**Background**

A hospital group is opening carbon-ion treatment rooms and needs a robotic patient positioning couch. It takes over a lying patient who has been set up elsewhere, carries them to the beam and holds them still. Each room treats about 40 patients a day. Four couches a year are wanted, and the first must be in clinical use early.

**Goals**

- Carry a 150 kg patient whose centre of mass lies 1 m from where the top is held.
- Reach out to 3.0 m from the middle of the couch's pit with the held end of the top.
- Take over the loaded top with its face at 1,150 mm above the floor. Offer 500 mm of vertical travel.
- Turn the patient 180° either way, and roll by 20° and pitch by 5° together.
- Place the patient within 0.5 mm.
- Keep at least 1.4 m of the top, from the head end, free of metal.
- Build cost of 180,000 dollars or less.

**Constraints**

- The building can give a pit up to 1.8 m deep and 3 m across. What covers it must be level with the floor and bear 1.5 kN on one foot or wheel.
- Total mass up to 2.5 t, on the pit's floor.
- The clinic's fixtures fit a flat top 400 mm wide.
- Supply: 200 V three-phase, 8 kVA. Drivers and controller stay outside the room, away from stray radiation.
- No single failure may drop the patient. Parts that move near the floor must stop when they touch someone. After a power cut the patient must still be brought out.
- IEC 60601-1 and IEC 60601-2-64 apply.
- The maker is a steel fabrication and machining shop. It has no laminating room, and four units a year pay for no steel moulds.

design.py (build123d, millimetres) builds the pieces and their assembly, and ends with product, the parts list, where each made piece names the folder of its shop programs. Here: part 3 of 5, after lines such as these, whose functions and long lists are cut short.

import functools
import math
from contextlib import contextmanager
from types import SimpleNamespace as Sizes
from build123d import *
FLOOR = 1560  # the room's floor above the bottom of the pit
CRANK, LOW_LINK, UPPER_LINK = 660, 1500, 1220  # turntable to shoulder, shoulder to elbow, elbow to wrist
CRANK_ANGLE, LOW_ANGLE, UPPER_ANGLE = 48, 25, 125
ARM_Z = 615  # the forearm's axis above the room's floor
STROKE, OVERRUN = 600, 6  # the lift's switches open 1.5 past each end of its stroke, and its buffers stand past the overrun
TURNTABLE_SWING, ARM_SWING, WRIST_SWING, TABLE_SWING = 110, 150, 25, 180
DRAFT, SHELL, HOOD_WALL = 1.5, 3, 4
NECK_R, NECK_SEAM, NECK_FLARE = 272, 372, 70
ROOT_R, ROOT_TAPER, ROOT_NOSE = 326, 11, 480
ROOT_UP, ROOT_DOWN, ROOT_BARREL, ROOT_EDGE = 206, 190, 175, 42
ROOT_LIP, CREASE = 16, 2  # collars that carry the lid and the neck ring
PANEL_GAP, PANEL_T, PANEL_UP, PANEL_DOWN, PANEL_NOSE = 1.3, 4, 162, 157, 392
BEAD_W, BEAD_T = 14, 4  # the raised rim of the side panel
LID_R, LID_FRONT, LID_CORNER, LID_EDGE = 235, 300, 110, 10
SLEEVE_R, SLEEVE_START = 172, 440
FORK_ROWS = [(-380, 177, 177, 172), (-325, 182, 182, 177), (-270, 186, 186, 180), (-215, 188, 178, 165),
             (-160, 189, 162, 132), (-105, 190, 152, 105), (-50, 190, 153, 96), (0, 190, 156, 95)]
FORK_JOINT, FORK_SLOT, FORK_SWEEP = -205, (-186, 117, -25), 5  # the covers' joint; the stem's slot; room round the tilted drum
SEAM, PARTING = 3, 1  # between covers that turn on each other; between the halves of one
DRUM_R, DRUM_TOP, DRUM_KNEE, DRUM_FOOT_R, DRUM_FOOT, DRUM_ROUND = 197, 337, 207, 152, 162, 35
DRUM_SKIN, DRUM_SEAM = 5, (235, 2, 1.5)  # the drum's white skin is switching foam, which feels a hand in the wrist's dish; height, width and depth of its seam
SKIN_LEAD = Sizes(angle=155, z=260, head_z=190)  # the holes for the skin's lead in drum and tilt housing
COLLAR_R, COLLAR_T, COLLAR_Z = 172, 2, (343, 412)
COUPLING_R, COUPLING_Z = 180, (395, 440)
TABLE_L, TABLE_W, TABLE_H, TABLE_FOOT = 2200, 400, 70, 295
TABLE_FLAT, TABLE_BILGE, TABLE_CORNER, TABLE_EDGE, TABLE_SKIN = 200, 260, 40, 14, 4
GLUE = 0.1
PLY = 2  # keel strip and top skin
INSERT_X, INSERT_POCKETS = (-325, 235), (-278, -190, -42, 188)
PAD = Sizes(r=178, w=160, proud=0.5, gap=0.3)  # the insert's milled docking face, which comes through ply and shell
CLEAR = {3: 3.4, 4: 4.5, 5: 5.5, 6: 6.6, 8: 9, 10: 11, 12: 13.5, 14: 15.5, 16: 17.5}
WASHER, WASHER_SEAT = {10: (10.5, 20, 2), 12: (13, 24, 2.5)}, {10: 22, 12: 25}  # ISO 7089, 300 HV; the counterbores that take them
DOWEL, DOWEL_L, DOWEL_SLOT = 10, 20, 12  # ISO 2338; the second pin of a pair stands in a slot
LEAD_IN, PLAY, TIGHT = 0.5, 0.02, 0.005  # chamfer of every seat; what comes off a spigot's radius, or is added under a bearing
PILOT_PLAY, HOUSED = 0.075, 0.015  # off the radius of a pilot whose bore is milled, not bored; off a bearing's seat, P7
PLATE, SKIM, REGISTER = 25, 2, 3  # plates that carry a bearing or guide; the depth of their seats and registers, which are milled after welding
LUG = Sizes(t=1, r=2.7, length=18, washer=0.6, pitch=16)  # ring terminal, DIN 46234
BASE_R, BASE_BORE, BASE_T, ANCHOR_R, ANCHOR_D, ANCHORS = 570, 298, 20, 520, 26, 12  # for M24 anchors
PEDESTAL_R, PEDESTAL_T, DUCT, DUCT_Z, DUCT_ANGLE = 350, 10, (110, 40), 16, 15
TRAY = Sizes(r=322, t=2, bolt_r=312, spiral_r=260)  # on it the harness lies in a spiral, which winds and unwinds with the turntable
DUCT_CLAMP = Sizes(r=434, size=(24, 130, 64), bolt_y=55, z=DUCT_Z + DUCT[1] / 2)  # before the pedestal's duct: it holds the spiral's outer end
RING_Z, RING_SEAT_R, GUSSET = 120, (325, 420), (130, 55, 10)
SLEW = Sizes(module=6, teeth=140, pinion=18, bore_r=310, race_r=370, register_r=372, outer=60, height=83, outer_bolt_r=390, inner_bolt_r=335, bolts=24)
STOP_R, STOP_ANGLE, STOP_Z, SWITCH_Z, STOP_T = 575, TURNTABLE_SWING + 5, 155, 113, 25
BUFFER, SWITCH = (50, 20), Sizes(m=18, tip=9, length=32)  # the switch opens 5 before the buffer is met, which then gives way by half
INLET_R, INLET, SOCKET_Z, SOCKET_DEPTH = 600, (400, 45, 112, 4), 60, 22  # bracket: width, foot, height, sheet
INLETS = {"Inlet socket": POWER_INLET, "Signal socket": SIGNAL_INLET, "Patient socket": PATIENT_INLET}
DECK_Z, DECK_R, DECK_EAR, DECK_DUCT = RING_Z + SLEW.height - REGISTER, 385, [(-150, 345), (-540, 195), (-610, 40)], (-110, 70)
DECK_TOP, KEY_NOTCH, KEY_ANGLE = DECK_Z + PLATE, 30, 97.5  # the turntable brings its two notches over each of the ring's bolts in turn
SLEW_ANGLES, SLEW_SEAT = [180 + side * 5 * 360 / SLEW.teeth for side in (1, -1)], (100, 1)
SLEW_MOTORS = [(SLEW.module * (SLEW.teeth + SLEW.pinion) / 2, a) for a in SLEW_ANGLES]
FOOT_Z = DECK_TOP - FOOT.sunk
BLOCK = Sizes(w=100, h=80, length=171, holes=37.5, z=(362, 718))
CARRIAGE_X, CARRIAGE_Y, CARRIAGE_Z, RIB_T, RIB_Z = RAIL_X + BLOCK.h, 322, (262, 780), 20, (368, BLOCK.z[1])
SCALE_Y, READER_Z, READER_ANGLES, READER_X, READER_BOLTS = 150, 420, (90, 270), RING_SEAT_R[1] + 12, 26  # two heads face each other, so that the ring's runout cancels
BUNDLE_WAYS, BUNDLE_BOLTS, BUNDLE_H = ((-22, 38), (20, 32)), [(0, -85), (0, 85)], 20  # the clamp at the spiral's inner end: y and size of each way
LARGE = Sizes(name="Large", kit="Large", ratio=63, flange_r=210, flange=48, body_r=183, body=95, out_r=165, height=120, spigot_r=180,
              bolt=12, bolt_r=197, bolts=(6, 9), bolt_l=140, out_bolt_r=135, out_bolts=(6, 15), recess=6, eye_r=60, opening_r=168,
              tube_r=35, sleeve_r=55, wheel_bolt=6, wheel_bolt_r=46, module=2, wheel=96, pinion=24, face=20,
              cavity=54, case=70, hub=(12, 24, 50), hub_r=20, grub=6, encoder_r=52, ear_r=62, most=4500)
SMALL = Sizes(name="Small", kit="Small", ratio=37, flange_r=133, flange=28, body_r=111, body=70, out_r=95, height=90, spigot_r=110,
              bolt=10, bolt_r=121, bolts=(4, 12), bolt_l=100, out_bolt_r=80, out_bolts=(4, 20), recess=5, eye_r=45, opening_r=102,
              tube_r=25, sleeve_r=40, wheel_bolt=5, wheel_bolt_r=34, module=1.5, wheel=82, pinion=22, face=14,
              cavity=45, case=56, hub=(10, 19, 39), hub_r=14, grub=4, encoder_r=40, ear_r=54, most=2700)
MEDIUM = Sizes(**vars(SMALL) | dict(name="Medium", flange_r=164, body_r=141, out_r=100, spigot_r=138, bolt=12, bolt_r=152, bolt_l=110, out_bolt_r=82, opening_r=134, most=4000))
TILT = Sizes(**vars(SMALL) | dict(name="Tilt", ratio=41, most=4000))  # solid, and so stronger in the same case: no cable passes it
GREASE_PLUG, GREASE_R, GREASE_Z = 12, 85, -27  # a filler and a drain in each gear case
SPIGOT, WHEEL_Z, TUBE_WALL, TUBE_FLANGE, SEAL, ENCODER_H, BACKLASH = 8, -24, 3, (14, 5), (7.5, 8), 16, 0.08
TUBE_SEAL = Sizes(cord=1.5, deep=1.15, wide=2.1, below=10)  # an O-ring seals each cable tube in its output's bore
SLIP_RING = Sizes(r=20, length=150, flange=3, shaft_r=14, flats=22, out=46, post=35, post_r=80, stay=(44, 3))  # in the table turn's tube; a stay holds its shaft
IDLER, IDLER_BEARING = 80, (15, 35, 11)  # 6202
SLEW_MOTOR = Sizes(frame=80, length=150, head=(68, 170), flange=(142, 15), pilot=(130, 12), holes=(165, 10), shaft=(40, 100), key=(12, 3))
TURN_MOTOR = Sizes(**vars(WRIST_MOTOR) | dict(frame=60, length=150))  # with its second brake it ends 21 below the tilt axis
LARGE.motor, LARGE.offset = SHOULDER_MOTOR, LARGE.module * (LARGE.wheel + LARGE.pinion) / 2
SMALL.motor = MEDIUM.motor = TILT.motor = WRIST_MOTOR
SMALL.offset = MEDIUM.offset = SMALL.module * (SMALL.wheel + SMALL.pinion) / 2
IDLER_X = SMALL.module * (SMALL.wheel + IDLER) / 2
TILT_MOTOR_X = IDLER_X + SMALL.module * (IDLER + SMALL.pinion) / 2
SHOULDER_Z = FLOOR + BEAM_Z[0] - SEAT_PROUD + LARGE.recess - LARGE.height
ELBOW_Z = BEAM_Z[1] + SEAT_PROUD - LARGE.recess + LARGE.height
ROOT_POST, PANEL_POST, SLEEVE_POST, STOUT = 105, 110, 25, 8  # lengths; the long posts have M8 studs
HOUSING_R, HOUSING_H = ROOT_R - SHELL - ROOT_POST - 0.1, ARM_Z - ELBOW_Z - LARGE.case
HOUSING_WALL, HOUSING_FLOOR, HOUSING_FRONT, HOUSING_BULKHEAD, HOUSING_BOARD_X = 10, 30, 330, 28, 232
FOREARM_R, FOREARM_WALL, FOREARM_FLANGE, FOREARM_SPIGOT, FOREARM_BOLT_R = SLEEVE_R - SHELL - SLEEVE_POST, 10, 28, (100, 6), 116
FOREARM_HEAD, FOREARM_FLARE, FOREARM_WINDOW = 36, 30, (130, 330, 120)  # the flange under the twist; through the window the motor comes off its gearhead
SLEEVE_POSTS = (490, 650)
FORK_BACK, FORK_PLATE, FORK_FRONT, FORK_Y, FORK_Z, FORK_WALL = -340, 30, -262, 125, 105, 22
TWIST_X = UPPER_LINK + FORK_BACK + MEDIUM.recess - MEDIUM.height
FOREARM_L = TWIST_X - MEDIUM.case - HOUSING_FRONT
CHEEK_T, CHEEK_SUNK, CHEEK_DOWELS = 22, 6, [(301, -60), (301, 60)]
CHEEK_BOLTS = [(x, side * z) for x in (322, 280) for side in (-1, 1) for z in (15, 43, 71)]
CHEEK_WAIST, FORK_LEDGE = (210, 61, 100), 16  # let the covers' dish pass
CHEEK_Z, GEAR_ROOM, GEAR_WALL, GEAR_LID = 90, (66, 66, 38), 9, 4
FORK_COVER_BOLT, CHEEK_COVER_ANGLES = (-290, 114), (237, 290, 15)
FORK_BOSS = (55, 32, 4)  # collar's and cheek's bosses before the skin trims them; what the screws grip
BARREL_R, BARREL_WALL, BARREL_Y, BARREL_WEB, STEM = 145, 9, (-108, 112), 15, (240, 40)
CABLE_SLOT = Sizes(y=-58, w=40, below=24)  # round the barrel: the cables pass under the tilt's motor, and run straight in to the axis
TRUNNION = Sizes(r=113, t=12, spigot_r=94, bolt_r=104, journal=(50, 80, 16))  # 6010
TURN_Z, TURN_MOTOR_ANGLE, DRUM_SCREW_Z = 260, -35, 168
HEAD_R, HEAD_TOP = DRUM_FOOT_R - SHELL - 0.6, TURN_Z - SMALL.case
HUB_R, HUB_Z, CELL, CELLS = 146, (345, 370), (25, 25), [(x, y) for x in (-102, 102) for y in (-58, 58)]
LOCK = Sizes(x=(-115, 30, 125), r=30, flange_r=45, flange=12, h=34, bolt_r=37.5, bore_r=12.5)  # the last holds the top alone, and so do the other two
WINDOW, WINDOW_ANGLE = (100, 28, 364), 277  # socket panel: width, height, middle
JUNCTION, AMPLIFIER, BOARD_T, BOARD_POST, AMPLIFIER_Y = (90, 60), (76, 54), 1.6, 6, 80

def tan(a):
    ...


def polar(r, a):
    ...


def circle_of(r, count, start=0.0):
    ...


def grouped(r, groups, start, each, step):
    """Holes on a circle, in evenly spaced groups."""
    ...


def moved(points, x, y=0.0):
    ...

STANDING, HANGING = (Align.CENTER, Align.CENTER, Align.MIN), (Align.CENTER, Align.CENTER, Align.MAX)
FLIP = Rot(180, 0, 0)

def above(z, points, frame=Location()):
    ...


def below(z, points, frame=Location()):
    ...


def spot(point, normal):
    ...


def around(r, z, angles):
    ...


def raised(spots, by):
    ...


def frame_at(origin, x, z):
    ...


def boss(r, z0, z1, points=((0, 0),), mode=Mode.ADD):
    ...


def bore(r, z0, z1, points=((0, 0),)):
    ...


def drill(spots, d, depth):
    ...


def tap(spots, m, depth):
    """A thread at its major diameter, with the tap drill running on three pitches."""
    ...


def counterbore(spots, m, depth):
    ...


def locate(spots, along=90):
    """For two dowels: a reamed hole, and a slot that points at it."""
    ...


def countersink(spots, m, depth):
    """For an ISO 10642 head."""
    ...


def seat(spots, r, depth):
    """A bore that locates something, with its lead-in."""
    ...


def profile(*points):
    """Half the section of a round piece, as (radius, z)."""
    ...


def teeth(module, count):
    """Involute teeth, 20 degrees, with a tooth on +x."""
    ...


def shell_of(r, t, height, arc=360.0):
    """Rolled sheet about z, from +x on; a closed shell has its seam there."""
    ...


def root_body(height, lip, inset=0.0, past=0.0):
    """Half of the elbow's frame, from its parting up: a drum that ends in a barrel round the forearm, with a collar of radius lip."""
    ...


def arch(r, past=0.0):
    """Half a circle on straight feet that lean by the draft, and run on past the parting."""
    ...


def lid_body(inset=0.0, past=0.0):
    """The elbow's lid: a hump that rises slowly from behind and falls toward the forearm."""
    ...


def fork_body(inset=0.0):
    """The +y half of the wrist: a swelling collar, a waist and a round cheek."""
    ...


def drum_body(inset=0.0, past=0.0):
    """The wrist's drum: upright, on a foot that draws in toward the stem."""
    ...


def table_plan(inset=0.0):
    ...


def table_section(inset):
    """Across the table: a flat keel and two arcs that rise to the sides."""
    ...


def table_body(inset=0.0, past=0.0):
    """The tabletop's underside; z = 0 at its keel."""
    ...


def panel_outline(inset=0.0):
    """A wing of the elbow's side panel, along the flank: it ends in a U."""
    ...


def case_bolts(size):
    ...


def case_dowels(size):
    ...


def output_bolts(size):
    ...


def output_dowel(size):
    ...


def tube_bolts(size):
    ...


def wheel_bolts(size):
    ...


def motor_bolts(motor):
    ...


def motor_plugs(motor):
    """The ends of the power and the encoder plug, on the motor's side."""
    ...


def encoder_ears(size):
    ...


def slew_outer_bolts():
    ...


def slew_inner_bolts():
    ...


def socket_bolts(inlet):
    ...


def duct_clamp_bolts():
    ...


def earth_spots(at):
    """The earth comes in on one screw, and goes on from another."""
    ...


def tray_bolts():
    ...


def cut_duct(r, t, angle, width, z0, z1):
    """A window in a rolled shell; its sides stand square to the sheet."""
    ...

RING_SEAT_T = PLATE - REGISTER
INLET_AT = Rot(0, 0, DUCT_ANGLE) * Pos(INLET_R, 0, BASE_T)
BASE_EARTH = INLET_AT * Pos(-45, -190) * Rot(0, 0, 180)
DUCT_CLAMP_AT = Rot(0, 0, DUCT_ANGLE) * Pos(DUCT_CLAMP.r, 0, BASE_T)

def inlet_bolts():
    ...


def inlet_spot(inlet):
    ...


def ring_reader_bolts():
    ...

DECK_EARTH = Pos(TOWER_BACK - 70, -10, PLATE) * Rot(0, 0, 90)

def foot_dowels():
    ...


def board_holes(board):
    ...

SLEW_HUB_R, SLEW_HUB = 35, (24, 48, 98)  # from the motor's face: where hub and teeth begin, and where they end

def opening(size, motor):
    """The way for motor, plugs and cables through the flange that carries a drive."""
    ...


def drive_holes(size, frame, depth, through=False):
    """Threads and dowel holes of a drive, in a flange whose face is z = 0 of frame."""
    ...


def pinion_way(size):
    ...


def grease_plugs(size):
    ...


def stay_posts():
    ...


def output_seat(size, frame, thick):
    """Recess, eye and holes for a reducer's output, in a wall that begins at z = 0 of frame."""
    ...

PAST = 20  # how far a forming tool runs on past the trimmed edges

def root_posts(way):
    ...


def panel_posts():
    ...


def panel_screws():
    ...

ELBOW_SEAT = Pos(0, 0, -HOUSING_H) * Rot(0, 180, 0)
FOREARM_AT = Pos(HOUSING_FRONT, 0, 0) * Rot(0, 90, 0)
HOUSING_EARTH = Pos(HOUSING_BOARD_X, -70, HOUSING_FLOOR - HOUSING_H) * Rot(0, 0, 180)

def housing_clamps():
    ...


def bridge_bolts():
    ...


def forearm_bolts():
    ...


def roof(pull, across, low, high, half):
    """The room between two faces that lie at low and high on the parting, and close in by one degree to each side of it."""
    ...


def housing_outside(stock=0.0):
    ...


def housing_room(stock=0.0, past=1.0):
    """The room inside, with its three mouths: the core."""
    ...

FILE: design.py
def make_elbow_housing():
    with BuildPart() as housing:
        add(housing_outside())
        add(housing_room(), mode=Mode.SUBTRACT)
        drive_holes(LARGE, ELBOW_SEAT, HOUSING_FLOOR, through=True)
        drill(above(HOUSING_H, housing_clamps()), CLEAR[6], 14)
        drill(above(HOUSING_H, bridge_bolts()), 6, 14)
        seat([FOREARM_AT], FOREARM_SPIGOT[0], 1)
        drill(above(0, forearm_bolts(), FOREARM_AT), 12, HOUSING_BULKHEAD)
        drill(root_posts(1) + root_posts(-1) + panel_posts(), STOUT, HOUSING_WALL + 1.5)
        tap(above(HOUSING_FLOOR - HOUSING_H, board_holes(JUNCTION), Pos(HOUSING_BOARD_X, 0) * Rot(0, 0, 90)), 3, 6)
        tap(earth_spots(HOUSING_EARTH), 5, 10)
    return housing.part


def sleeve_posts():
    return [s for x in SLEEVE_POSTS for s in around(FOREARM_R, x - HOUSING_FRONT, (90, 270))]


def forearm_outside(stock=0.0):
    (r, h), wide, end = FOREARM_SPIGOT, MEDIUM.flange_r, FOREARM_L + stock
    neck = FOREARM_L - FOREARM_HEAD - (wide - FOREARM_R) / tan(FOREARM_FLARE)
    spigot = [(0, -h), (r - PILOT_PLAY - LEAD_IN, -h), (r - PILOT_PLAY, LEAD_IN - h), (r - PILOT_PLAY, 0), (FOREARM_R, 0)]
    with BuildPart() as body:
        revolve(profile(*([(0, -h - stock), (FOREARM_R, -h - stock)] if stock else spigot), (FOREARM_R, neck), (wide, FOREARM_L - FOREARM_HEAD), (wide, end), (0, end)), Axis.Z)
    return body.part


def forearm_room(past=1.0):
    low, high, width = FOREARM_WINDOW
    with BuildPart() as room:
        boss(MEDIUM.opening_r, FOREARM_FLANGE, FOREARM_L + past)
        fillet(room.edges().filter_by(GeomType.CIRCLE).sort_by(Axis.Z)[0], 5)
        boss(FOREARM_SPIGOT[0] - 12, -FOREARM_SPIGOT[1] - past, FOREARM_FLANGE)
        with BuildSketch(Plane.YZ):
            with Locations((0, (low + high) / 2)):
                RectangleRounded(width, high - low, 30)
        extrude(amount=FOREARM_R + past)
    return room.part


def forearm_clamps():
    """Tooling holes in its foot, and in its head."""
    return circle_of(FOREARM_BOLT_R, 6), grouped(MEDIUM.flange_r - 8, 4, 0, 2, 24)


def make_forearm():
    with BuildPart() as forearm:
        add(forearm_outside())
        add(forearm_room(), mode=Mode.SUBTRACT)
        drill(below(0, forearm_bolts()), CLEAR[12], FOREARM_FLANGE)
        drive_holes(MEDIUM, Pos(0, 0, FOREARM_L), 29)
        drill(below(0, forearm_clamps()[0]), CLEAR[6], FOREARM_FLANGE)
        drill(above(FOREARM_L, forearm_clamps()[1]), CLEAR[6], 2 * FOREARM_HEAD)
        drill(sleeve_posts(), 5, FOREARM_WALL + 1)
    return forearm.part


LID_LIP, NECK_LIP = LID_R - 35, NECK_R - SHELL - CREASE - 0.3


@functools.cache
def root_shell(height, lip):
    with BuildPart() as shell:
        add(root_body(height, lip))
        add(root_body(height, lip, SHELL, PAST), mode=Mode.SUBTRACT)
        split(bisect_by=Plane.XY.offset(PARTING / 2))
        drill(raised(root_posts(1), ROOT_POST + SHELL), CLEAR[5], SHELL + 1)
    return shell.part


def make_upper_band():
    return root_shell(ROOT_UP, LID_LIP)


def lower_band(way):
    """Drawn upside down, as it is formed; parted so that it comes off round the elbow's drive"""
    with BuildPart() as band:
        add(root_shell(ROOT_DOWN, NECK_LIP))
        drill([FLIP * s for s in raised(panel_posts(), PANEL_POST)], 17, 7)
        split(bisect_by=Plane.YZ.offset(way * PARTING / 2), keep=Keep.TOP if way > 0 else Keep.BOTTOM)
    return band.part


def make_front_lower_band():
    return lower_band(1)


def make_rear_lower_band():
    return lower_band(-1)


def make_lid():
    with BuildPart() as lid:
        add(lid_body())
        add(lid_body(SHELL, PAST), mode=Mode.SUBTRACT)
    return lid.part


NECK_H, NECK_ARC = ARM_Z - ROOT_DOWN - NECK_SEAM - SEAM, 179.8


def make_neck_half():
    return shell_of(NECK_R, SHELL, NECK_H, NECK_ARC)


def round_the_elbow(r, t, inset=0.0):
    """A sheet at this radius round the elbow's back and along both flanks."""
    with BuildPart() as sheet:
        add(Pos(0, 0, inset - PANEL_DOWN) * Rot(0, 0, 90 - ROOT_TAPER) * shell_of(r + t, t, PANEL_UP + PANEL_DOWN - 2 * inset, 180 + 2 * ROOT_TAPER))
        for side in (1, -1):
            wing = Plane((*polar(r + t * (side > 0), side * (90 - ROOT_TAPER)), 0), x_dir=(*polar(1, -side * ROOT_TAPER), 0), z_dir=(*polar(1, -90 - side * ROOT_TAPER), 0))
            extrude(wing * panel_outline(inset), t, dir=wing.z_dir)
    return sheet.part


PANEL_R = ROOT_R + PANEL_GAP
BEAD_R = PANEL_R + PANEL_T + GLUE


def make_side_panel():
    with BuildPart() as panel:
        add(round_the_elbow(PANEL_R, PANEL_T))
        countersink(panel_screws(), 4, PANEL_T + 1)
    return panel.part


def make_panel_bead():
    with BuildPart() as bead:
        add(round_the_elbow(BEAD_R, BEAD_T))
        add(round_the_elbow(BEAD_R - 1, BEAD_T + 2, BEAD_W), mode=Mode.SUBTRACT)
    return bead.part


SLEEVE_END = UPPER_LINK + FORK_ROWS[0][0] - SEAM


def sleeve_body(inset=0.0, past=0.0):
    with BuildPart() as half:
        extrude(Plane.YZ.offset(SLEEVE_START - past) * arch(SLEEVE_R - inset, past), SLEEVE_END - SLEEVE_START + 2 * past, dir=(1, 0, 0))
    return half.part


def sleeve_screws():
    return above(SLEEVE_R, [(x, 0) for x in SLEEVE_POSTS])


def make_forearm_sleeve():
    with BuildPart() as sleeve:
        add(sleeve_body())
        add(sleeve_body(SHELL, PAST), mode=Mode.SUBTRACT)
        split(bisect_by=Plane.XY.offset(PARTING / 2))
        countersink(sleeve_screws(), 3, SHELL + 1)
    return sleeve.part


# ================================================================ wrist
# The cheeks' x runs from the tilt axis toward the elbow, and their z toward the middle of the fork.
DRIVE_SIDE, SUPPORT_SIDE = frame_at((0, FORK_Y, 0), (-1, 0, 0), (0, -1, 0)), frame_at((0, -FORK_Y, 0), (-1, 0, 0), (0, 1, 0))
FORK_SEAT, TILT_SEAT = Pos(FORK_BACK, 0, 0) * Rot(0, 90, 0), DRIVE_SIDE * Pos(0, 0, SMALL.height - SMALL.recess)
TURN_SEAT = Pos(0, 0, HEAD_TOP) * Rot(0, 0, TURN_MOTOR_ANGLE)
FORK_EARTH, HUB_EARTH = FORK_SEAT * Pos(-95, 0, FORK_PLATE), Pos(0, -110, HUB_Z[1]) * Rot(0, 0, 90)


def collar_screws(side):
    x, y = FORK_COVER_BOLT
    return above(FORK_Z, [(x, side * y)]) + below(-FORK_Z, [(x, side * y)])


def cheek_screws(side):
    """Under the cheeks and at their nose"""
    return [spot((x, side * (FORK_Y + CHEEK_T / 2), z), (x, 0, z)) for x, z in (polar(SMALL.flange_r, a) for a in CHEEK_COVER_ANGLES)]


def make_fork_base():
    with BuildPart() as base:
        with Locations((FORK_BACK, 0, 0)):
            Box(FORK_FRONT - FORK_BACK, 2 * FORK_Y, 2 * FORK_Z, align=(Align.MIN, Align.CENTER, Align.CENTER))
        with Locations((FORK_BACK + FORK_PLATE, 0, 0)):
            Box(100, 2 * (FORK_Y - FORK_WALL), 2 * FORK_Z, align=(Align.MIN, Align.CENTER, Align.CENTER), mode=Mode.SUBTRACT)
        with Locations((FORK_FRONT, 0, FORK_Z), (FORK_FRONT, 0, -FORK_Z)):
            Box(2 * FORK_LEDGE, 2 * FORK_Y, 2 * (FORK_Z - CHEEK_Z), mode=Mode.SUBTRACT)
        output_seat(MEDIUM, FORK_SEAT, FORK_PLATE)
        for side in (DRIVE_SIDE, SUPPORT_SIDE):
            tap(below(0, CHEEK_BOLTS[:6], side), 12, 25)
            drill(below(0, CHEEK_BOLTS[6:], side), 12, FORK_WALL)
            drill(below(0, CHEEK_DOWELS, side), DOWEL, DOWEL_L / 2 + 0.5)
        tap(collar_screws(1) + collar_screws(-1), 5, 13)
        tap(earth_spots(FORK_EARTH), 5, 10)
    return base.part


def cheek_outline():
    with BuildSketch() as outline:
        Circle(SMALL.flange_r)
        Rectangle(-FORK_BACK, 2 * CHEEK_Z, align=(Align.MIN, Align.CENTER))
        fillet(outline.vertices().filter_by(lambda v: 10 < v.X < SMALL.flange_r and abs(v.Y) > 10), 15)
        x, z, r = CHEEK_WAIST
        with Locations((x, z + r), (x, -z - r)):
            Circle(r, mode=Mode.SUBTRACT)
    return outline.sketch


def gear_train(wall=0.0):
    """The room for wheel, idler and pinion of the tilt, or with its wall."""
    with BuildSketch() as room:
        for x, r in zip((0, IDLER_X, TILT_MOTOR_X), GEAR_ROOM):
            with Locations((x, 0)):
                Circle(r + wall)
        fillet(room.vertices().filter_by(lambda v: abs(v.Y) > 10), 20 - wall)
    return room.sketch


def gear_lid_bolts():
    stations = ((0, (110, 180, 250)), (IDLER_X, (90, 270)), (TILT_MOTOR_X, (-50, 50)))
    return [p for (x, angles), r in zip(stations, GEAR_ROOM) for p in moved([polar(r + GEAR_WALL / 2, a) for a in angles], x)]


def cheek(frame, side):
    with BuildPart() as plate:
        extrude(cheek_outline(), -CHEEK_T)
        drill(above(0, CHEEK_BOLTS), CLEAR[12], CHEEK_T)
        drill(below(-CHEEK_T, CHEEK_BOLTS), WASHER_SEAT[12], CHEEK_SUNK)
        locate(above(0, CHEEK_DOWELS))
        tap([frame.inverse() * s for s in cheek_screws(side)], 5, 11)
    return plate.part


IDLER_Z = WHEEL_Z - 1 - IDLER_BEARING[2]


def cheek_plugs():
    return around(GEAR_ROOM[0] + GEAR_WALL, -(CHEEK_T + SMALL.cavity) / 2, (145, 215))


def make_drive_cheek():
    s, floor, rim = SMALL, -CHEEK_T, -SMALL.cavity
    with BuildPart() as plate:
        add(cheek(DRIVE_SIDE, 1))
        extrude(Pos(0, 0, floor) * gear_train(GEAR_WALL), rim - floor)
        extrude(Pos(0, 0, floor) * gear_train(), rim - floor, mode=Mode.SUBTRACT)
        boss(10, WHEEL_Z - 1, floor, [(IDLER_X, 0)])
        seat([Location()], s.spigot_r, SPIGOT + 0.5)
        bore(GEAR_ROOM[0], floor, 0)
        seat(above(0, [(TILT_MOTOR_X, 0)]), s.motor.pilot[0] / 2, s.motor.pilot[1] + 0.5)
        bore(pinion_way(s), floor, 0, [(TILT_MOTOR_X, 0)])
        counterbore(below(floor, moved(motor_bolts(s.motor), TILT_MOTOR_X)), 5, CHEEK_T)
        drill(below(WHEEL_Z - 1, [(IDLER_X, 0)]), IDLER_BEARING[0], 10.5)
        drill(above(0, [(IDLER_X, 0)]), 6, CHEEK_T)
        drill(above(0, case_bolts(s)), s.bolt, CHEEK_T)
        tap(below(rim, gear_lid_bolts()), 4, 10)
        drill(cheek_plugs(), 8, GEAR_WALL + 1)
    return plate.part


def make_support_cheek():
    with BuildPart() as plate:
        add(cheek(SUPPORT_SIDE, -1))
        seat([Location()], TRUNNION.journal[1] / 2 - HOUSED, TRUNNION.journal[2])
        bore(TRUNNION.journal[1] / 2 - 5, -CHEEK_T, 0)
        with BuildSketch():
            with Locations((165, 0)):
                SlotOverall(150, 80)
        extrude(amount=-CHEEK_T, mode=Mode.SUBTRACT)
        tap(below(-CHEEK_T, encoder_ears(SMALL)), 4, 10)
    return plate.part


def make_gear_lid():
    with BuildPart() as lid:
        extrude(gear_train(GEAR_WALL), GEAR_LID)
        drill(above(GEAR_LID, gear_lid_bolts()), CLEAR[4], GEAR_LID)
    return lid.part


def make_idler():
    low = WHEEL_Z - SMALL.face
    with BuildPart() as gear:
        extrude(Pos(0, 0, low) * teeth(SMALL.module, IDLER), SMALL.face, dir=(0, 0, 1))
        seat(below(low, [(0, 0)]), IDLER_BEARING[1] / 2 - HOUSED, SMALL.face - 1)
        bore(IDLER_BEARING[1] / 2 - 2.5, low, 0)
    return gear.part


def make_idler_pin():
    r, end = IDLER_BEARING[0] / 2 - 0.005, WHEEL_Z + 9
    with BuildPart() as pin:
        revolve(profile((CLEAR[6] / 2, IDLER_Z - 2), (10, IDLER_Z - 2), (10, IDLER_Z), (r, IDLER_Z), (r, end - LEAD_IN), (r - LEAD_IN, end), (CLEAR[6] / 2, end)), Axis.Z)
    return pin.part


TRUNNION_Z = FORK_Y + BARREL_Y[0]  # its face on the tilt housing
TRUNNION_EARTH = Pos(50, -10, TRUNNION_Z + 5) * Rot(0, 0, 90)


def trunnion_bolts():
    return circle_of(TRUNNION.bolt_r, 8, 22.5)


def trunnion_outline():
    """From the encoder's end: journal, flange and spigot."""
    s, r, face, end = TRUNNION, TRUNNION.journal[0] / 2, TRUNNION_Z, -CHEEK_T - ENCODER_H - 10
    return [(r - 1, end), (r - PLAY, end + 1), (r - PLAY, -s.journal[2] - 2), (r + TIGHT, -s.journal[2] - 1), (r + TIGHT, 0), (r + 4, 0), (r + 4, face - s.t), (s.r, face - s.t),
            (s.r, face), (s.spigot_r - PILOT_PLAY, face), (s.spigot_r - PILOT_PLAY, face + 4), (s.spigot_r - 1, face + 5)]


def make_trunnion():
    s, face, outline = TRUNNION, TRUNNION_Z, trunnion_outline()
    with BuildPart() as trunnion:
        revolve(profile((0, outline[0][1]), *outline, (0, outline[-1][1])), Axis.Z)
        counterbore(below(face - s.t, trunnion_bolts()), 6, s.t)
        tap(earth_spots(TRUNNION_EARTH), 5, 10)
    return trunnion.part


def across(r, y0, y1, mode=Mode.ADD):
    """A round feature about the tilt axis."""
    with Locations(Pos(0, y0, 0) * Rot(-90, 0, 0)):
        Cylinder(r, y1 - y0, align=STANDING, mode=mode)

def stem(inset, z0, z1):
    with BuildSketch(Plane.XY.offset(z0)) as plan:
        with Locations((0, (BARREL_Y[0] + 3 + BARREL_Y[1]) / 2)):
            RectangleRounded(STEM[0] - 2 * inset, BARREL_Y[1] - BARREL_Y[0] - 3 - 2 * inset, STEM[1] - inset)
    with BuildPart() as column:
        extrude(plan.sketch, z1 - z0)
    return column.part


def tilt_outside(stock=0.0):
    with BuildPart() as body:
        across(BARREL_R, BARREL_Y[0], BARREL_Y[1] + 1)
        add(stem(0, 0, DRUM_FOOT + 2))
        add(roof((1, 0, 0), (0, 1, 0), BARREL_Y[0] + 3.2, BARREL_Y[1] - 0.2, 200), mode=Mode.INTERSECT)
        with BuildPart():
            across(TRUNNION.r + 2, BARREL_Y[0] - 2 * stock, 0)
            if stock:
                add(roof((1, 0, 0), (0, 1, 0), BARREL_Y[0] - stock - 2, 10, 200), mode=Mode.INTERSECT)
        with BuildPart():
            boss(HEAD_R + stock, DRUM_FOOT - 4, HEAD_TOP + 2 * stock)
            add(roof((1, 0, 0), (0, 0, 1), DRUM_FOOT - 3, HEAD_TOP + stock + 2.8, 200), mode=Mode.INTERSECT)
    return body.part


CUP_Y = FORK_Y - SMALL.height + SMALL.recess


def cable_slot(r):
    """A fan about the tilt axis, as wide as the tilt's whole range, with round ends."""
    s, inside = CABLE_SLOT, BARREL_R - BARREL_WALL - 10
    ends = [Pos(0, s.y, 0) * Rot(0, -90 - s.below + side * WRIST_SWING, 0) for side in (-1, 1)]
    with BuildPart() as slot:
        with BuildSketch(Plane(ends[0]).offset(inside)):
            Circle(s.w / 2)
        extrude(amount=r - inside)
        with BuildSketch(Plane(ends[1]).offset(inside)):
            Circle(s.w / 2)
        extrude(amount=r - inside)
        with BuildSketch(ends[0] * Rot(0, 90, 0), mode=Mode.PRIVATE) as section:
            with Locations((-inside, 0)):
                Rectangle(r - inside, s.w + 0.2, align=(Align.MAX, Align.CENTER))
        revolve(section.sketch, Axis.Y, 2 * WRIST_SWING)
    return slot.part


def tilt_room(stock=0.0, past=1.0):
    """Barrel and stem from within, with their mouths: the core."""
    with BuildPart() as room:
        add(stem(BARREL_WALL, 78, HEAD_TOP - 30))
        across(BARREL_R, BARREL_WEB - 3, BARREL_Y[1], Mode.SUBTRACT)
        across(TRUNNION.r + 8, BARREL_Y[0], BARREL_Y[0] + 16, Mode.SUBTRACT)
        across(BARREL_R - BARREL_WALL, BARREL_Y[0] + 16, BARREL_WEB - 3)
        across(TRUNNION.spigot_r - stock, BARREL_Y[0] - stock - past, 0)
        extrude(TURN_SEAT * Pos(0, 0, stock + past) * opening(SMALL, TURN_MOTOR), -31 - stock - past)
        add(cable_slot(BARREL_R + past))
    return room.part


def tilt_cup(stock=0.0, past=1.0):
    """The hollow round the tilt reducer, on the same core."""
    with BuildPart() as cup:
        across(BARREL_R - BARREL_WALL, CUP_Y, BARREL_Y[1] + past)
        fillet(cup.edges().filter_by(GeomType.CIRCLE).sort_by(Axis.Y)[0], 5)
        across(SMALL.eye_r - stock, BARREL_WEB - 3, CUP_Y)
    return cup.part


def drum_screws(r):
    return around(r, DRUM_SCREW_Z, (45, 135, 225, 315))


def make_tilt_housing():
    with BuildPart() as housing:
        add(tilt_outside())
        add(tilt_room(), mode=Mode.SUBTRACT)
        add(tilt_cup(), mode=Mode.SUBTRACT)
        output_seat(SMALL, TILT_SEAT, CUP_Y - BARREL_WEB + 3)
        drill(above(CUP_Y - BARREL_WEB + 3, output_bolts(SMALL), TILT_SEAT), WASHER_SEAT[SMALL.bolt], 3)
        seat(below(TRUNNION_Z, [(0, 0)], SUPPORT_SIDE), TRUNNION.spigot_r, 1)
        drill(below(TRUNNION_Z, trunnion_bolts(), SUPPORT_SIDE), 6, 16)
        drive_holes(SMALL, TURN_SEAT, 19)
        tap(drum_screws(HEAD_R), 4, 10)
        drill(around(HEAD_R, SKIN_LEAD.head_z, [SKIN_LEAD.angle]), CLEAR[6], HEAD_R - SMALL.opening_r + 1)
    return housing.part


@functools.cache
def fork_cover():
    """The +y half of the wrist's cover, dished for the tilted drum and slotted for the stem."""
    tilted, (x, y, z), dish = Rot(0, -WRIST_SWING, 0), FORK_SLOT, DRUM_SKIN + FORK_SWEEP
    with BuildPart() as room:
        add(fork_body(SHELL))
        add(tilted * drum_body(-dish - SHELL, dish + SHELL), mode=Mode.SUBTRACT)
    with BuildPart() as cover:
        add(fork_body())
        add(room.part, mode=Mode.SUBTRACT)
        for s in collar_screws(1):
            with Locations(s):
                Cylinder(9, FORK_BOSS[0], align=STANDING)
        for s in cheek_screws(1):
            with Locations(s):
                Cylinder(8, FORK_BOSS[1], align=STANDING)
        add(fork_body(), mode=Mode.INTERSECT)
        add(tilted * drum_body(-dish, dish), mode=Mode.SUBTRACT)
        with Locations((x, -1, z)):
            Box(400, y + 1, 300, align=Align.MIN, mode=Mode.SUBTRACT)
        spots, deep = collar_screws(1) + cheek_screws(1), FORK_BOSS[0]
        drill(raised(spots, deep), CLEAR[5], deep)
        drill(raised(spots, deep), 12, deep - FORK_BOSS[2])
    return cover.part


def make_left_wrist_collar():
    with BuildPart() as collar:
        add(fork_cover())
        split(bisect_by=Plane.YZ.offset(FORK_JOINT), keep=Keep.BOTTOM)
    return collar.part


def make_left_wrist_cover():
    with BuildPart() as cover:
        add(fork_cover())
        split(bisect_by=Plane.YZ.offset(FORK_JOINT + 0.6), keep=Keep.TOP)
    return cover.part


def make_right_wrist_collar():
    return mirror(make_left_wrist_collar(), Plane.XZ)


def make_right_wrist_cover():
    return mirror(make_left_wrist_cover(), Plane.XZ)


def make_drum():
    with BuildPart() as drum:
        add(drum_body())
        add(drum_body(SHELL, PAST), mode=Mode.SUBTRACT)
        drill(drum_screws(DRUM_FOOT_R), CLEAR[4], SHELL + 1)
        drill(around(DRUM_R, SKIN_LEAD.z, [SKIN_LEAD.angle]), CLEAR[6], 2 * SHELL + 1)
    return drum.part


def make_drum_top():
    with BuildPart() as ring:
        boss(DRUM_R + DRUM_SKIN, 0, SHELL)
        bore(SMALL.flange_r + 3, 0, SHELL)
    return ring.part


# ================================================================ holder and tabletop
WINDOW_SPAN = math.degrees(WINDOW[0] / COLLAR_R)
COLLAR_ANGLES, COLLAR_SCREW_Z, SOCKET_NUT_R = (45, 135, 225, 315), COLLAR_Z[1] - 8, COLLAR_R - 7


def window_spots(r, off):
    return around(r, WINDOW[2], (WINDOW_ANGLE - off, WINDOW_ANGLE + off))


HUB_SUNK, CELL_GRIP = 10.5, 12.5


def make_hub():
    low, high = HUB_Z
    with BuildPart() as hub:
        boss(HUB_R, low, high)
        output_seat(SMALL, Pos(0, 0, low), high - low)
        drill(above(high, output_bolts(SMALL)), WASHER_SEAT[SMALL.bolt], HUB_SUNK)
        drill(below(low, CELLS), CLEAR[10], high - low)
        drill(below(low, CELLS), WASHER_SEAT[10], high - low - CELL_GRIP)
        tap(above(high, moved(board_holes(AMPLIFIER), 0, AMPLIFIER_Y)), 3, 6)
        tap(window_spots(HUB_R, 13), 4, 10)
        tap([HUB_EARTH], 5, 10)
    return hub.part


LOCKS = [(x, 0) for x in LOCK.x]


def make_coupling_plate():
    low, high = COUPLING_Z
    with BuildPart() as plate:
        boss(COLLAR_R - COLLAR_T - 0.1, low, high)
        boss(COUPLING_R, COLLAR_Z[1], high)
        bore(45, low + 12, high, circle_of(115, 2, 90))
        seat(above(high, LOCKS), LOCK.flange_r, LOCK.flange)
        bore(LOCK.r + 1, low, high, LOCKS)
        tap([s for x, y in LOCKS for s in above(high - LOCK.flange, moved(circle_of(LOCK.bolt_r, 4, 45), x))], 6, 13)
        drill(above(high, CELLS), CLEAR[10], high - low)
        drill(above(high, CELLS), WASHER_SEAT[10], high - low - CELL_GRIP)
        tap(around(COLLAR_R - COLLAR_T - 0.1, COLLAR_SCREW_Z, COLLAR_ANGLES), 4, 10)
    return plate.part


def make_collar():
    """Its seam is open: it springs over the coupling plate."""
    low, high = COLLAR_Z
    with BuildPart() as collar:
        add(shell_of(COLLAR_R, COLLAR_T, high - low))
        cut_duct(COLLAR_R, COLLAR_T, WINDOW_ANGLE, WINDOW[0] + 1, WINDOW[2] - WINDOW[1] / 2 - 0.5 - low, WINDOW[2] + WINDOW[1] / 2 + 0.5 - low)
        drill(around(COLLAR_R, COLLAR_SCREW_Z - low, COLLAR_ANGLES), CLEAR[4], COLLAR_T + 1)
    return collar.part


def make_socket_panel():
    width, height, z = WINDOW
    with BuildPart() as panel:
        add(Pos(0, 0, z - height / 2) * Rot(0, 0, WINDOW_ANGLE - WINDOW_SPAN / 2) * shell_of(COLLAR_R, COLLAR_R - HUB_R, height, WINDOW_SPAN))
        counterbore(window_spots(COLLAR_R, 13), 4, COLLAR_R - HUB_R + 1)
        drill(window_spots(COLLAR_R, 4.5), 17, 2)
        drill(window_spots(COLLAR_R, 4.5), 12.3, COLLAR_R - HUB_R + 1)
        drill(window_spots(SOCKET_NUT_R - 0.5, 4.5), 20, SOCKET_NUT_R - HUB_R + 1)
        bore(6, z, z + height, [polar(HUB_R + 3, WINDOW_ANGLE + a) for a in (-4.5, 4.5)])  # the leads leave upward
    return panel.part


STUD = Sizes(r=LOCK.bore_r - 0.01, top=4, tip=-26, groove=(-18, -10), head=9, float=0.2)


def make_lock_stud():
    """z = 0 on the docking face."""
    s, (g0, g1) = STUD, STUD.groove
    with BuildPart() as stud:
        revolve(profile((7, s.tip), (s.r - 2.5, s.tip), (s.r, g0 - 3), (s.r, g0), (s.r - 2, g0), (s.r - 2, g1), (s.r, g1), (s.r, s.top - LEAD_IN), (s.r - LEAD_IN, s.top),
                        (CLEAR[8] / 2, s.top), (CLEAR[8] / 2, s.tip + s.head), (7, s.tip + s.head)), Axis.Z)
    return stud.part


CORE_Z = (TABLE_SKIN + PLY, TABLE_H - PLY)


def insert_plan(grow=0.0):
    with BuildSketch() as plan:
        with Locations((sum(INSERT_X) / 2, 0)):
            RectangleRounded(INSERT_X[1] - INSERT_X[0] + 2 * grow, TABLE_FLAT - 10 + 2 * grow, 15 + grow)
    return plan.sketch


def insert_pockets():
    with BuildSketch() as pockets:
        with Locations(*[(x, 0) for x in INSERT_POCKETS]):
            RectangleRounded(76, TABLE_FLAT - 40, 12)
    return pockets.sketch


def pad_plan(grow=0.0):
    with BuildSketch() as plan:
        Circle(PAD.r + grow)
        Rectangle(3 * PAD.r, PAD.w + 2 * grow, mode=Mode.INTERSECT)
        fillet(plan.vertices(), 15 + grow)
    return plan.sketch


def make_root_insert():
    """Its docking face and the studs' seats are milled in one set-up."""
    low, high = CORE_Z
    with BuildPart() as insert:
        extrude(Pos(0, 0, low) * insert_plan(), high - low)
        extrude(Pos(0, 0, -PAD.proud) * pad_plan(), low + PAD.proud)
        extrude(Pos(0, 0, high) * insert_pockets(), 8 + low - high, mode=Mode.SUBTRACT)
        seat(below(-PAD.proud, LOCKS[:1]), LOCK.bore_r, STUD.top)
        seat(below(-PAD.proud, LOCKS[1:]), LOCK.bore_r + STUD.float, STUD.top)  # these studs are set in a gauge to the locks' distances
        tap(below(STUD.top - PAD.proud, LOCKS), 8, 22)
    return insert.part


def make_table_shell():
    with BuildPart() as shell:
        add(table_body())
        add(table_body(TABLE_SKIN, PAST), mode=Mode.SUBTRACT)
        extrude(pad_plan(PAD.gap), TABLE_SKIN, mode=Mode.SUBTRACT)
    return shell.part


CORE_INSET = 15.1  # from the table's ends: clear of the round edge inside the shell


def core_plan():
    """Out to the shell's side walls, along the whole table."""
    with BuildSketch() as plan:
        with Locations((TABLE_FOOT - TABLE_L / 2, 0)):
            RectangleRounded(TABLE_L - 2 * CORE_INSET, TABLE_W - 2 * (TABLE_SKIN + 3), 30)
        add(insert_plan(GLUE), mode=Mode.SUBTRACT)
    return plan.sketch


def make_table_core():
    with BuildPart() as core:
        extrude(Pos(0, 0, CORE_Z[0]) * core_plan(), CORE_Z[1] - CORE_Z[0])
        extrude(table_section(TABLE_SKIN + PLY), -(TABLE_L + 40), mode=Mode.INTERSECT)
    return core.part


def make_table_skin():
    """Bonded all round to the shell's lip, so that the top is closed to fluids."""
    with BuildPart() as skin:
        extrude(table_plan(TABLE_SKIN + GLUE), PLY)
    return skin.part


def make_keel_strip():
    """A flat sheet that the vacuum bag draws into both bilges, so that the beam meets no edge under the patient."""
    with BuildPart() as strip:
        extrude(table_plan(CORE_INSET + 1), TABLE_H)
        extrude(table_section(TABLE_SKIN), -(TABLE_L + 40), mode=Mode.INTERSECT)
        extrude(table_section(TABLE_SKIN + PLY), -(TABLE_L + 40), mode=Mode.SUBTRACT)
        extrude(pad_plan(PAD.gap), TABLE_H, mode=Mode.SUBTRACT)
    return strip.part


def bare_board(board):
    with BuildPart() as plate:
        with BuildSketch():
            RectangleRounded(*board, 2)
        extrude(amount=BOARD_T)
        drill(above(BOARD_T, board_holes(board)), 3.2, BOARD_T)
    return plate.part


def make_junction_board():
    return bare_board(JUNCTION)


def make_amplifier_board():
    return bare_board(AMPLIFIER)


# ================================================================ assembly, in the order in which it is built
# Cap screws are class 12.9, torqued, with thread locker, which also seals the grease plugs and the screws that reach into grease.
# On aluminium M10 and M12 lie on hardened washers and are drawn to 30 and 50 kN, which is 160 MPa at most; smaller ones are torqued as class 8.8.
# Weldments are MAG welded and stress-relieved; then their seats are milled and drilled. Their 6.6 tooling holes hold them on the machine.
AT, BODIES, JOINS, STEPS = {}, {"pit": []}, [], [[]]
JOINTS, COUPLES, DRIVES, ENDS = [], [], [], {}
UP, DOWN = (0, 0, 1), (0, 0, -1)


def toward(frame, way=UP):
    """A direction of this frame, in the product."""
    return [round(v, 6) + 0.0 for v in (frame * Pos(way)).position - frame.position]


def point(frame, at=(0, 0, 0)):
    return [round(v, 3) + 0.0 for v in (frame * Pos(at)).position]


def latest(piece):
    return f"{piece}-{len(AT[piece])}"


def place(piece, at, body):
    AT.setdefault(piece, []).append(at)
    BODIES.setdefault(body, []).append(latest(piece))
    return latest(piece)


def step(names, way, travel):
    STEPS[-1].append({"put": names, "from": list(way), "travel": travel} if STEPS[-1] else {"put": names})
    return names


def put(piece, at, body, way=UP, travel=200, **joins):
    """One copy, which comes from this direction of its own frame; weld=[...] and the like name what it is joined to."""
    name = step([place(piece, at, body)], toward(at, way), travel)[0]
    JOINS.extend([name, other, how] for how, others in joins.items() for other in others)
    return name


def unit(parts, at, way=UP, travel=200):
    """The parts of one bought unit, each on its own body."""
    return step([place(piece, at, body) for piece, body in parts], toward(at, way), travel)


def fasten(piece, frame, spots, body, travel=None, then=()):
    """Screws, posts or pins at these spots of a frame; those that point one way go in together. then: the rest of their way, outward."""
    ways = {}
    for s in spots:
        ways.setdefault(tuple(toward(frame * s)), []).append(place(piece, frame * s, body))
    length = travel or int(piece.rpartition("x")[2]) + 5
    for way, names in ways.items():
        step(names, way, length)
        if then:
            STEPS[-1][-1] = {"put": names, "path": [[length * v for v in way], *(toward(frame, move) for move in then)]}
    return [name for names in ways.values() for name in names]


def bolt(m, length, frame, spots, body, travel=None, then=()):
    """Cap screws on hardened washers."""
    fasten(f"Washer M{m}", frame, spots, body, travel or length, then)
    fasten(f"Screw M{m}x{length}", frame, raised(spots, WASHER[m][2]), body, travel, then)


def dowel(frame, spots, body, host):
    """m6 pins, pressed into the reamed holes of the latest copy of host."""
    JOINS.extend([pin, latest(host), "press"] for pin in fasten("Dowel", frame, raised(spots, -DOWEL_L / 2), body, DOWEL_L))


@contextmanager
def aside(name, frame, way=UP, travel=300):
    """What is built on the bench first, and then goes in as one."""
    STEPS.append([])
    yield
    steps = STEPS.pop()
    STEPS[-1].append({"group": name, "steps": steps})
    STEPS[-1].append({"put": ["@" + name], "from": toward(frame, way), "travel": travel})


def hinge(name, on, moves, frame, swing=None):
    JOINTS.append({"name": name, "type": "hinge", "on": on, "moves": moves, "at": point(frame), "axis": toward(frame), **({"range": [-swing, swing]} if swing else {})})


def fit_board(piece, frame, board, body, then=()):
    fasten("Board post", frame, above(0, board_holes(board)), body, 12, then)
    fasten(piece, frame, [Pos(0, 0, BOARD_POST)], body, 20, then)
    fasten("Screw M3x6", frame, above(BOARD_POST + BOARD_T, board_holes(board)), body, 20, then)
    return frame * Pos(0, 0, BOARD_POST + BOARD_T)


def earth(name, spots, frame, body, then=()):
    """Ring terminals, each with one wire and a screw of its own; the washer's teeth bite through to the metal."""
    for piece, z in (("Toothed washer", 0), ("Earth lug", LUG.washer), ("Screw M5x8", LUG.washer + LUG.t)):
        fasten(piece, frame, raised(spots, z), body, 350, then)
    ENDS[name + " earth"] = body, [frame * s * spot((LUG.length, 0, LUG.washer + LUG.r), (1, 0, 0)) for s in spots]


PLUG_TURN = {"turntable": -90, "second turntable": -90, "tilt": 180, "table turn": 90}  # motors whose plugs are turned toward the free room


def fit_motor(axis, piece, motor, at, body, gear, hub_r, hub, grub, turn):
    """A motor with its pinion; turn brings the teeth into mesh."""
    rotor, shaft_at, at = axis + " rotor", at * Rot(0, 0, turn), at * Rot(0, 0, PLUG_TURN.get(axis, 0))
    with aside(axis + " motor", at, DOWN, 130):
        by = step([place(piece, at, body), place(piece + " shaft", shaft_at, rotor)], UP, 0)
        first = put(gear, shaft_at, rotor, UP, hub[2])
        fasten(f"Set screw M{grub}x{SET_SCREW[grub]}", shaft_at, around(motor.shaft[0] / 2 + SET_SCREW[grub], (hub[0] + hub[1]) / 2, [90]), rotor, hub_r)
    hinge(rotor, body, rotor, at)
    ENDS[axis + " motor"] = body, [at * plug for plug in motor_plugs(motor)]
    return by, first


SET_SCREW = {4: 6, 6: 8, 8: 12}


def fit_reducer(axis, size, case_at, out_at, case_body, out_body):
    n, turning = size.name, axis + " input"
    with aside(axis + " reducer", case_at, UP, 80):
        case, sun, output = step([place(f"{n} reducer case", case_at, case_body), place(f"{n} reducer input", case_at, turning), place(f"{n} reducer output", out_at, out_body)], UP, 0)
        put(f"{'Small' if size is TILT else n} O-ring", case_at * Pos(0, 0, -SPIGOT / 2), case_body, DOWN, 30)
        gear = put(f"{size.kit} wheel", case_at, turning, DOWN, 30)
        fasten(f"Screw M{size.wheel_bolt}x{size.face + 10 + size.face % 5 // 4}", case_at, below(WHEEL_Z - size.face, wheel_bolts(size)), turning)
    hinge(turning, case_body, turning, case_at)
    COUPLES.append({"follows": turning, "drive": axis, "ratio": -size.ratio, "between": [sun, output], "unit": True})
    return gear


def fit_encoder(axis, size, at, fixed, turning, plug=180):
    n, ring_at = size.kit, at * Rot(0, 0, 180)
    step([place(f"{n} encoder", at, fixed), place(f"{n} encoder ring", ring_at, turning)], toward(at, DOWN), 40)
    fasten("Screw M4x10", at, below(-4, encoder_ears(size)), fixed)
    fasten("Set screw M4x6", ring_at, around(size.tube_r + 6 - PLAY, -ENCODER_H - 4.5, [0]), turning)
    ENDS[axis + " encoder"] = fixed, [at * s for s in around(size.encoder_r, -10, [plug])]


def fit_slip_ring(back, out_at, fixed, turning):
    """Its housing shares the cable tube's screws; the stay keeps its shaft with the gear case."""
    s, top = SLIP_RING, Pos(0, 0, SMALL.height + TUBE_FLANGE[1])
    step([place("Slip ring", out_at * top, turning), place("Slip ring shaft", back * Pos(0, 0, SMALL.case) * top, fixed)], toward(out_at), s.length + s.out + 5)
    fasten("Screw M4x16", out_at * top, above(s.flange, tube_bolts(SMALL)), turning)
    fasten(f"Post M4x{s.post}", back, below(0, stay_posts()), fixed, 12)
    put("Slip ring stay", back * Pos(0, 0, -s.post - s.stay[1]), fixed, DOWN, 20)
    fasten("Screw M4x10", back, below(-s.post - s.stay[1], stay_posts()), fixed)


def mesh(follows, drive, teeth_driving, teeth_following, between):
    COUPLES.append({"follows": follows, "drive": drive, "ratio": -teeth_driving / teeth_following, "between": between})


def fit_drive(axis, link, size, piece, motor, case_at, out_at, case_body, out_body, rating):
    """A joint's drive is built and greased on the bench, then bolted to the link that carries it."""
    n, kit, back = size.name, size.kit, case_at * Pos(0, 0, -size.case)
    dowel(back, above(0, case_dowels(size)), case_body, link)
    with aside(axis + " drive", case_at, UP, 300):
        box = put(f"{n} gear case", case_at, case_body)
        put(f"{kit} lip seal", back, case_body, DOWN, 20, press=[box])
        motor_at = back * Pos(size.offset, 0, 0)
        by, first = fit_motor(axis, piece, motor, motor_at, case_body, f"{kit} pinion", size.hub_r, size.hub, size.grub, 180 / size.pinion)
        if motor.flange:
            fasten("Screw M8x25", motor_at, below(-motor.flange[1], motor_bolts(motor)), case_body)
        else:
            fasten("Screw M5x20", motor_at, above(size.case - size.cavity, motor_bolts(motor)), case_body)
        gear = fit_reducer(axis, size, case_at, out_at, case_body, out_body)
        with aside(axis + " tube", out_at, UP, 240):
            put(f"{kit} cable tube", out_at, out_body)
            put(f"{kit} tube O-ring", out_at * Pos(0, 0, size.height - TUBE_SEAL.below), out_body, DOWN, 240)
        fit_encoder(axis, size, back, case_body, out_body)
        if size is SMALL:
            fit_slip_ring(back, out_at, case_body, out_body)
        else:
            fasten("Screw M4x12", out_at, above(size.height + TUBE_FLANGE[1], tube_bolts(size)), out_body)
        fasten(f"Grease plug M{GREASE_PLUG}x12", case_at, grease_plugs(size), case_body)
    fasten(f"Screw M{size.bolt}x{size.bolt_l}", case_at, above(size.flange, case_bolts(size)), case_body)
    dowel(out_at, above(size.height, output_dowel(size)), out_body, f"{n} reducer output")
    mesh(axis + " rotor", axis + " input", size.wheel, size.pinion, [first, gear])
    DRIVES.append({"joint": axis, "by": by, **rating, "brake": True})


def output_spots(size, grip):
    return above(size.height + grip, output_bolts(size))


def rating(motor_nm, ratio, speed, efficiency, most=math.inf):
    """What a motor gives at the joint, and three times that for a moment; the driver holds both to most, which the reducer bears when it speeds up."""
    torque = motor_nm * ratio * efficiency
    return {"rated": round(min(torque, most), -1), "peak": round(min(3 * torque, most), -1), "speed": speed}


TOWER = Rot(0, 0, CRANK_ANGLE)
COLUMN = TOWER * Pos(CRANK, 0, 0)
LOW = Pos(*polar(CRANK, CRANK_ANGLE), FLOOR) * Rot(0, 0, LOW_ANGLE)
UPPER = LOW * Pos(LOW_LINK, 0, ARM_Z) * Rot(0, 0, UPPER_ANGLE - LOW_ANGLE)
WRIST = UPPER * Pos(UPPER_LINK, 0, 0)
HOLDER = WRIST * Rot(0, 0, -UPPER_ANGLE)
DOCK = HOLDER * Pos(0, 0, COUPLING_Z[1])
TABLE = DOCK * Pos(0, 0, PAD.proud)
SHOULDER_CASE, SHOULDER_OUT = COLUMN * Pos(0, 0, SHOULDER_Z) * Rot(0, 0, 270), LOW * Pos(0, 0, SHOULDER_Z - FLOOR)
ELBOW_CASE, ELBOW_OUT = UPPER * ELBOW_SEAT * Pos(0, 0, LARGE.case), LOW * Pos(LOW_LINK, 0, ELBOW_Z) * Rot(0, 180, 0)
TWIST_AT, TILT_AT = UPPER * Pos(TWIST_X, 0, 0) * Rot(0, 90, 0), WRIST * DRIVE_SIDE
TURN_CASE, TURN_OUT = WRIST * TURN_SEAT * Pos(0, 0, SMALL.case), HOLDER * Pos(0, 0, TURN_Z)
LARGE_RATIO, MEDIUM_RATIO, SMALL_RATIO, TILT_RATIO = (s.ratio * s.wheel / s.pinion for s in (LARGE, MEDIUM, SMALL, TILT))  # behind the gearheads
STANDS = Rot(90, 0, 0)  # a plate on its edge: its y points up

hinge("turntable", "pit", "turntable", TOWER * Pos(0, 0, DECK_Z), TURNTABLE_SWING)
JOINTS.append({"name": "lift", "type": "slide", "on": "turntable", "moves": "carriage", "at": point(TOWER, (CARRIAGE_X, 0, BLOCK.z[0])), "axis": list(UP), "range": [-OVERRUN, STROKE + OVERRUN]})
hinge("shoulder", "carriage", "low link", SHOULDER_OUT, ARM_SWING)
hinge("elbow", "low link", "upper link", UPPER * Pos(0, 0, ELBOW_Z - ARM_Z))
JOINTS[-1]["range"] = [-ARM_SWING - UPPER_ANGLE + LOW_ANGLE, ARM_SWING - UPPER_ANGLE + LOW_ANGLE]  # either way from the stretched arm
hinge("twist", "upper link", "fork", TWIST_AT, WRIST_SWING)
hinge("tilt", "fork", "tilt housing", WRIST * Rot(-90, 0, 0), WRIST_SWING)
hinge("table turn", "tilt housing", "table", TURN_OUT, TABLE_SWING)


def build_pit_frame():
    base = put("Base plate", TOWER, "pit")
    pedestal = put("Pedestal", TOWER * Pos(0, 0, BASE_T) * Rot(0, 0, DUCT_ANGLE + 180), "pit", weld=[base])
    gussets = [put("Gusset", TOWER * Rot(0, 0, 360 * k / ANCHORS) * Pos(PEDESTAL_R, GUSSET[2] / 2, BASE_T) * STANDS, "pit", (0, 1, 0), 100, weld=[base, pedestal]) for k in range(ANCHORS)]
    ring_seat = put("Ring seat", TOWER * Pos(0, 0, RING_Z - RING_SEAT_T), "pit", weld=[pedestal, *gussets])
    posts = [TOWER * Rot(0, 0, 180 + side * STOP_ANGLE) * Pos(0, STOP_T / 2, 0) * STANDS for side in (1, -1)]
    for at in posts:
        put("Stop post", at, "pit", (0, 1, 0), weld=[base])
    for at, face, name in zip(posts, (Pos(0, 0, STOP_T), Rot(0, 180, 0) * Pos(-2 * STOP_R, 0, 0)), ("left", "right")):
        put("Buffer", at * face * Pos(STOP_R, STOP_Z), "pit", travel=20)
        put("Limit switch", at * face * Pos(STOP_R, SWITCH_Z), "pit", travel=40)
        ENDS[name + " switch"] = "pit", [at * face * Pos(STOP_R, SWITCH_Z, -SWITCH.length) * FLIP]
    put("Loop tray", TOWER * Pos(0, 0, BASE_T), "pit")
    fasten("Cover screw M5x10", TOWER, above(BASE_T + TRAY.t, tray_bolts()), "pit")
    put("Duct clamp", TOWER * DUCT_CLAMP_AT, "pit", (1, 0, 0), 150)
    fasten("Screw M6x80", TOWER * DUCT_CLAMP_AT, above(DUCT_CLAMP.size[2], duct_clamp_bolts()), "pit")
    put("Ring scale", TOWER * Pos(0, 0, RING_Z - 20), "pit", travel=40, glue=[ring_seat])
    inlet = TOWER * INLET_AT
    put("Inlet bracket", inlet, "pit")
    fasten("Screw M6x16", inlet, above(INLET[3], inlet_bolts()), "pit")
    for name, s in INLETS.items():
        put(name, inlet * inlet_spot(s), "pit", travel=30)
        fasten(f"Screw M{s.m}x10", inlet * inlet_spot(s), above(4, socket_bolts(s)), "pit")
    earth("pit", earth_spots(BASE_EARTH), TOWER, "pit")
    ring = TOWER * Pos(0, 0, RING_Z)
    outer, _ = unit([("Slewing ring", "pit"), ("Slewing ring race", "turntable")], ring)
    fasten("Screw M16x80", ring, above(SLEW.outer, slew_outer_bolts()), "pit")
    return outer


def build_deck(slewing_ring):
    body, deck_at = "turntable", TOWER * Pos(0, 0, DECK_Z)
    with aside("deck", TOWER):
        deck = put("Deck", deck_at, body)
        put("Stop lug", TOWER * Rot(0, 0, 180) * Pos(0, STOP_T / 2, 0) * STANDS, body, (0, -1, 0), weld=[deck])
    fasten("Screw M16x50", deck_at, above(PLATE, slew_inner_bolts()), body)
    dowel(TOWER, above(FOOT_Z, foot_dowels()), body, "Deck")
    bundle_at = deck_at * Pos(DECK_DUCT[0], 0, PLATE)
    put("Bundle clamp", bundle_at, body, travel=40)
    fasten("Screw M6x35", bundle_at, above(BUNDLE_H, BUNDLE_BOLTS), body)
    earth("deck", earth_spots(DECK_EARTH), deck_at, body)
    readers = [deck_at * Rot(0, 0, a) * Pos(READER_X, 0, 0) for a in READER_ANGLES]
    for at in readers:
        put("Ring reader", at, body, (1, 0, 0))
    fasten("Screw M5x35", deck_at, ring_reader_bolts(), body)
    ENDS["ring reader"] = body, [at * spot((12, -20, -50), (0, -1, 0)) for at in readers]
    motors = []
    for name, (r, a) in zip(("turntable", "second turntable"), SLEW_MOTORS):
        motor_at = TOWER * Pos(*polar(r, a), DECK_TOP - SLEW_SEAT[1]) * FLIP
        by, gear = fit_motor(name, "Turntable motor", SLEW_MOTOR, motor_at, body, "Slewing pinion", SLEW_HUB_R, SLEW_HUB, 8, 180 / SLEW.pinion + 180 - a)
        fasten("Screw M10x35", motor_at, below(-SLEW_MOTOR.flange[1], motor_bolts(SLEW_MOTOR)), body, 400)
        mesh(name + " rotor", "turntable", SLEW.teeth, SLEW.pinion, [gear, slewing_ring])
        motors.append(by)
    # Rated as one motor: the other holds back with 30 % of its torque while the load is light, and then helps
    DRIVES.append({"joint": "turntable", "by": motors[0], **rating(2.39, 200 * SLEW.teeth / SLEW.pinion, 6, 0.8, 4500), "brake": True})
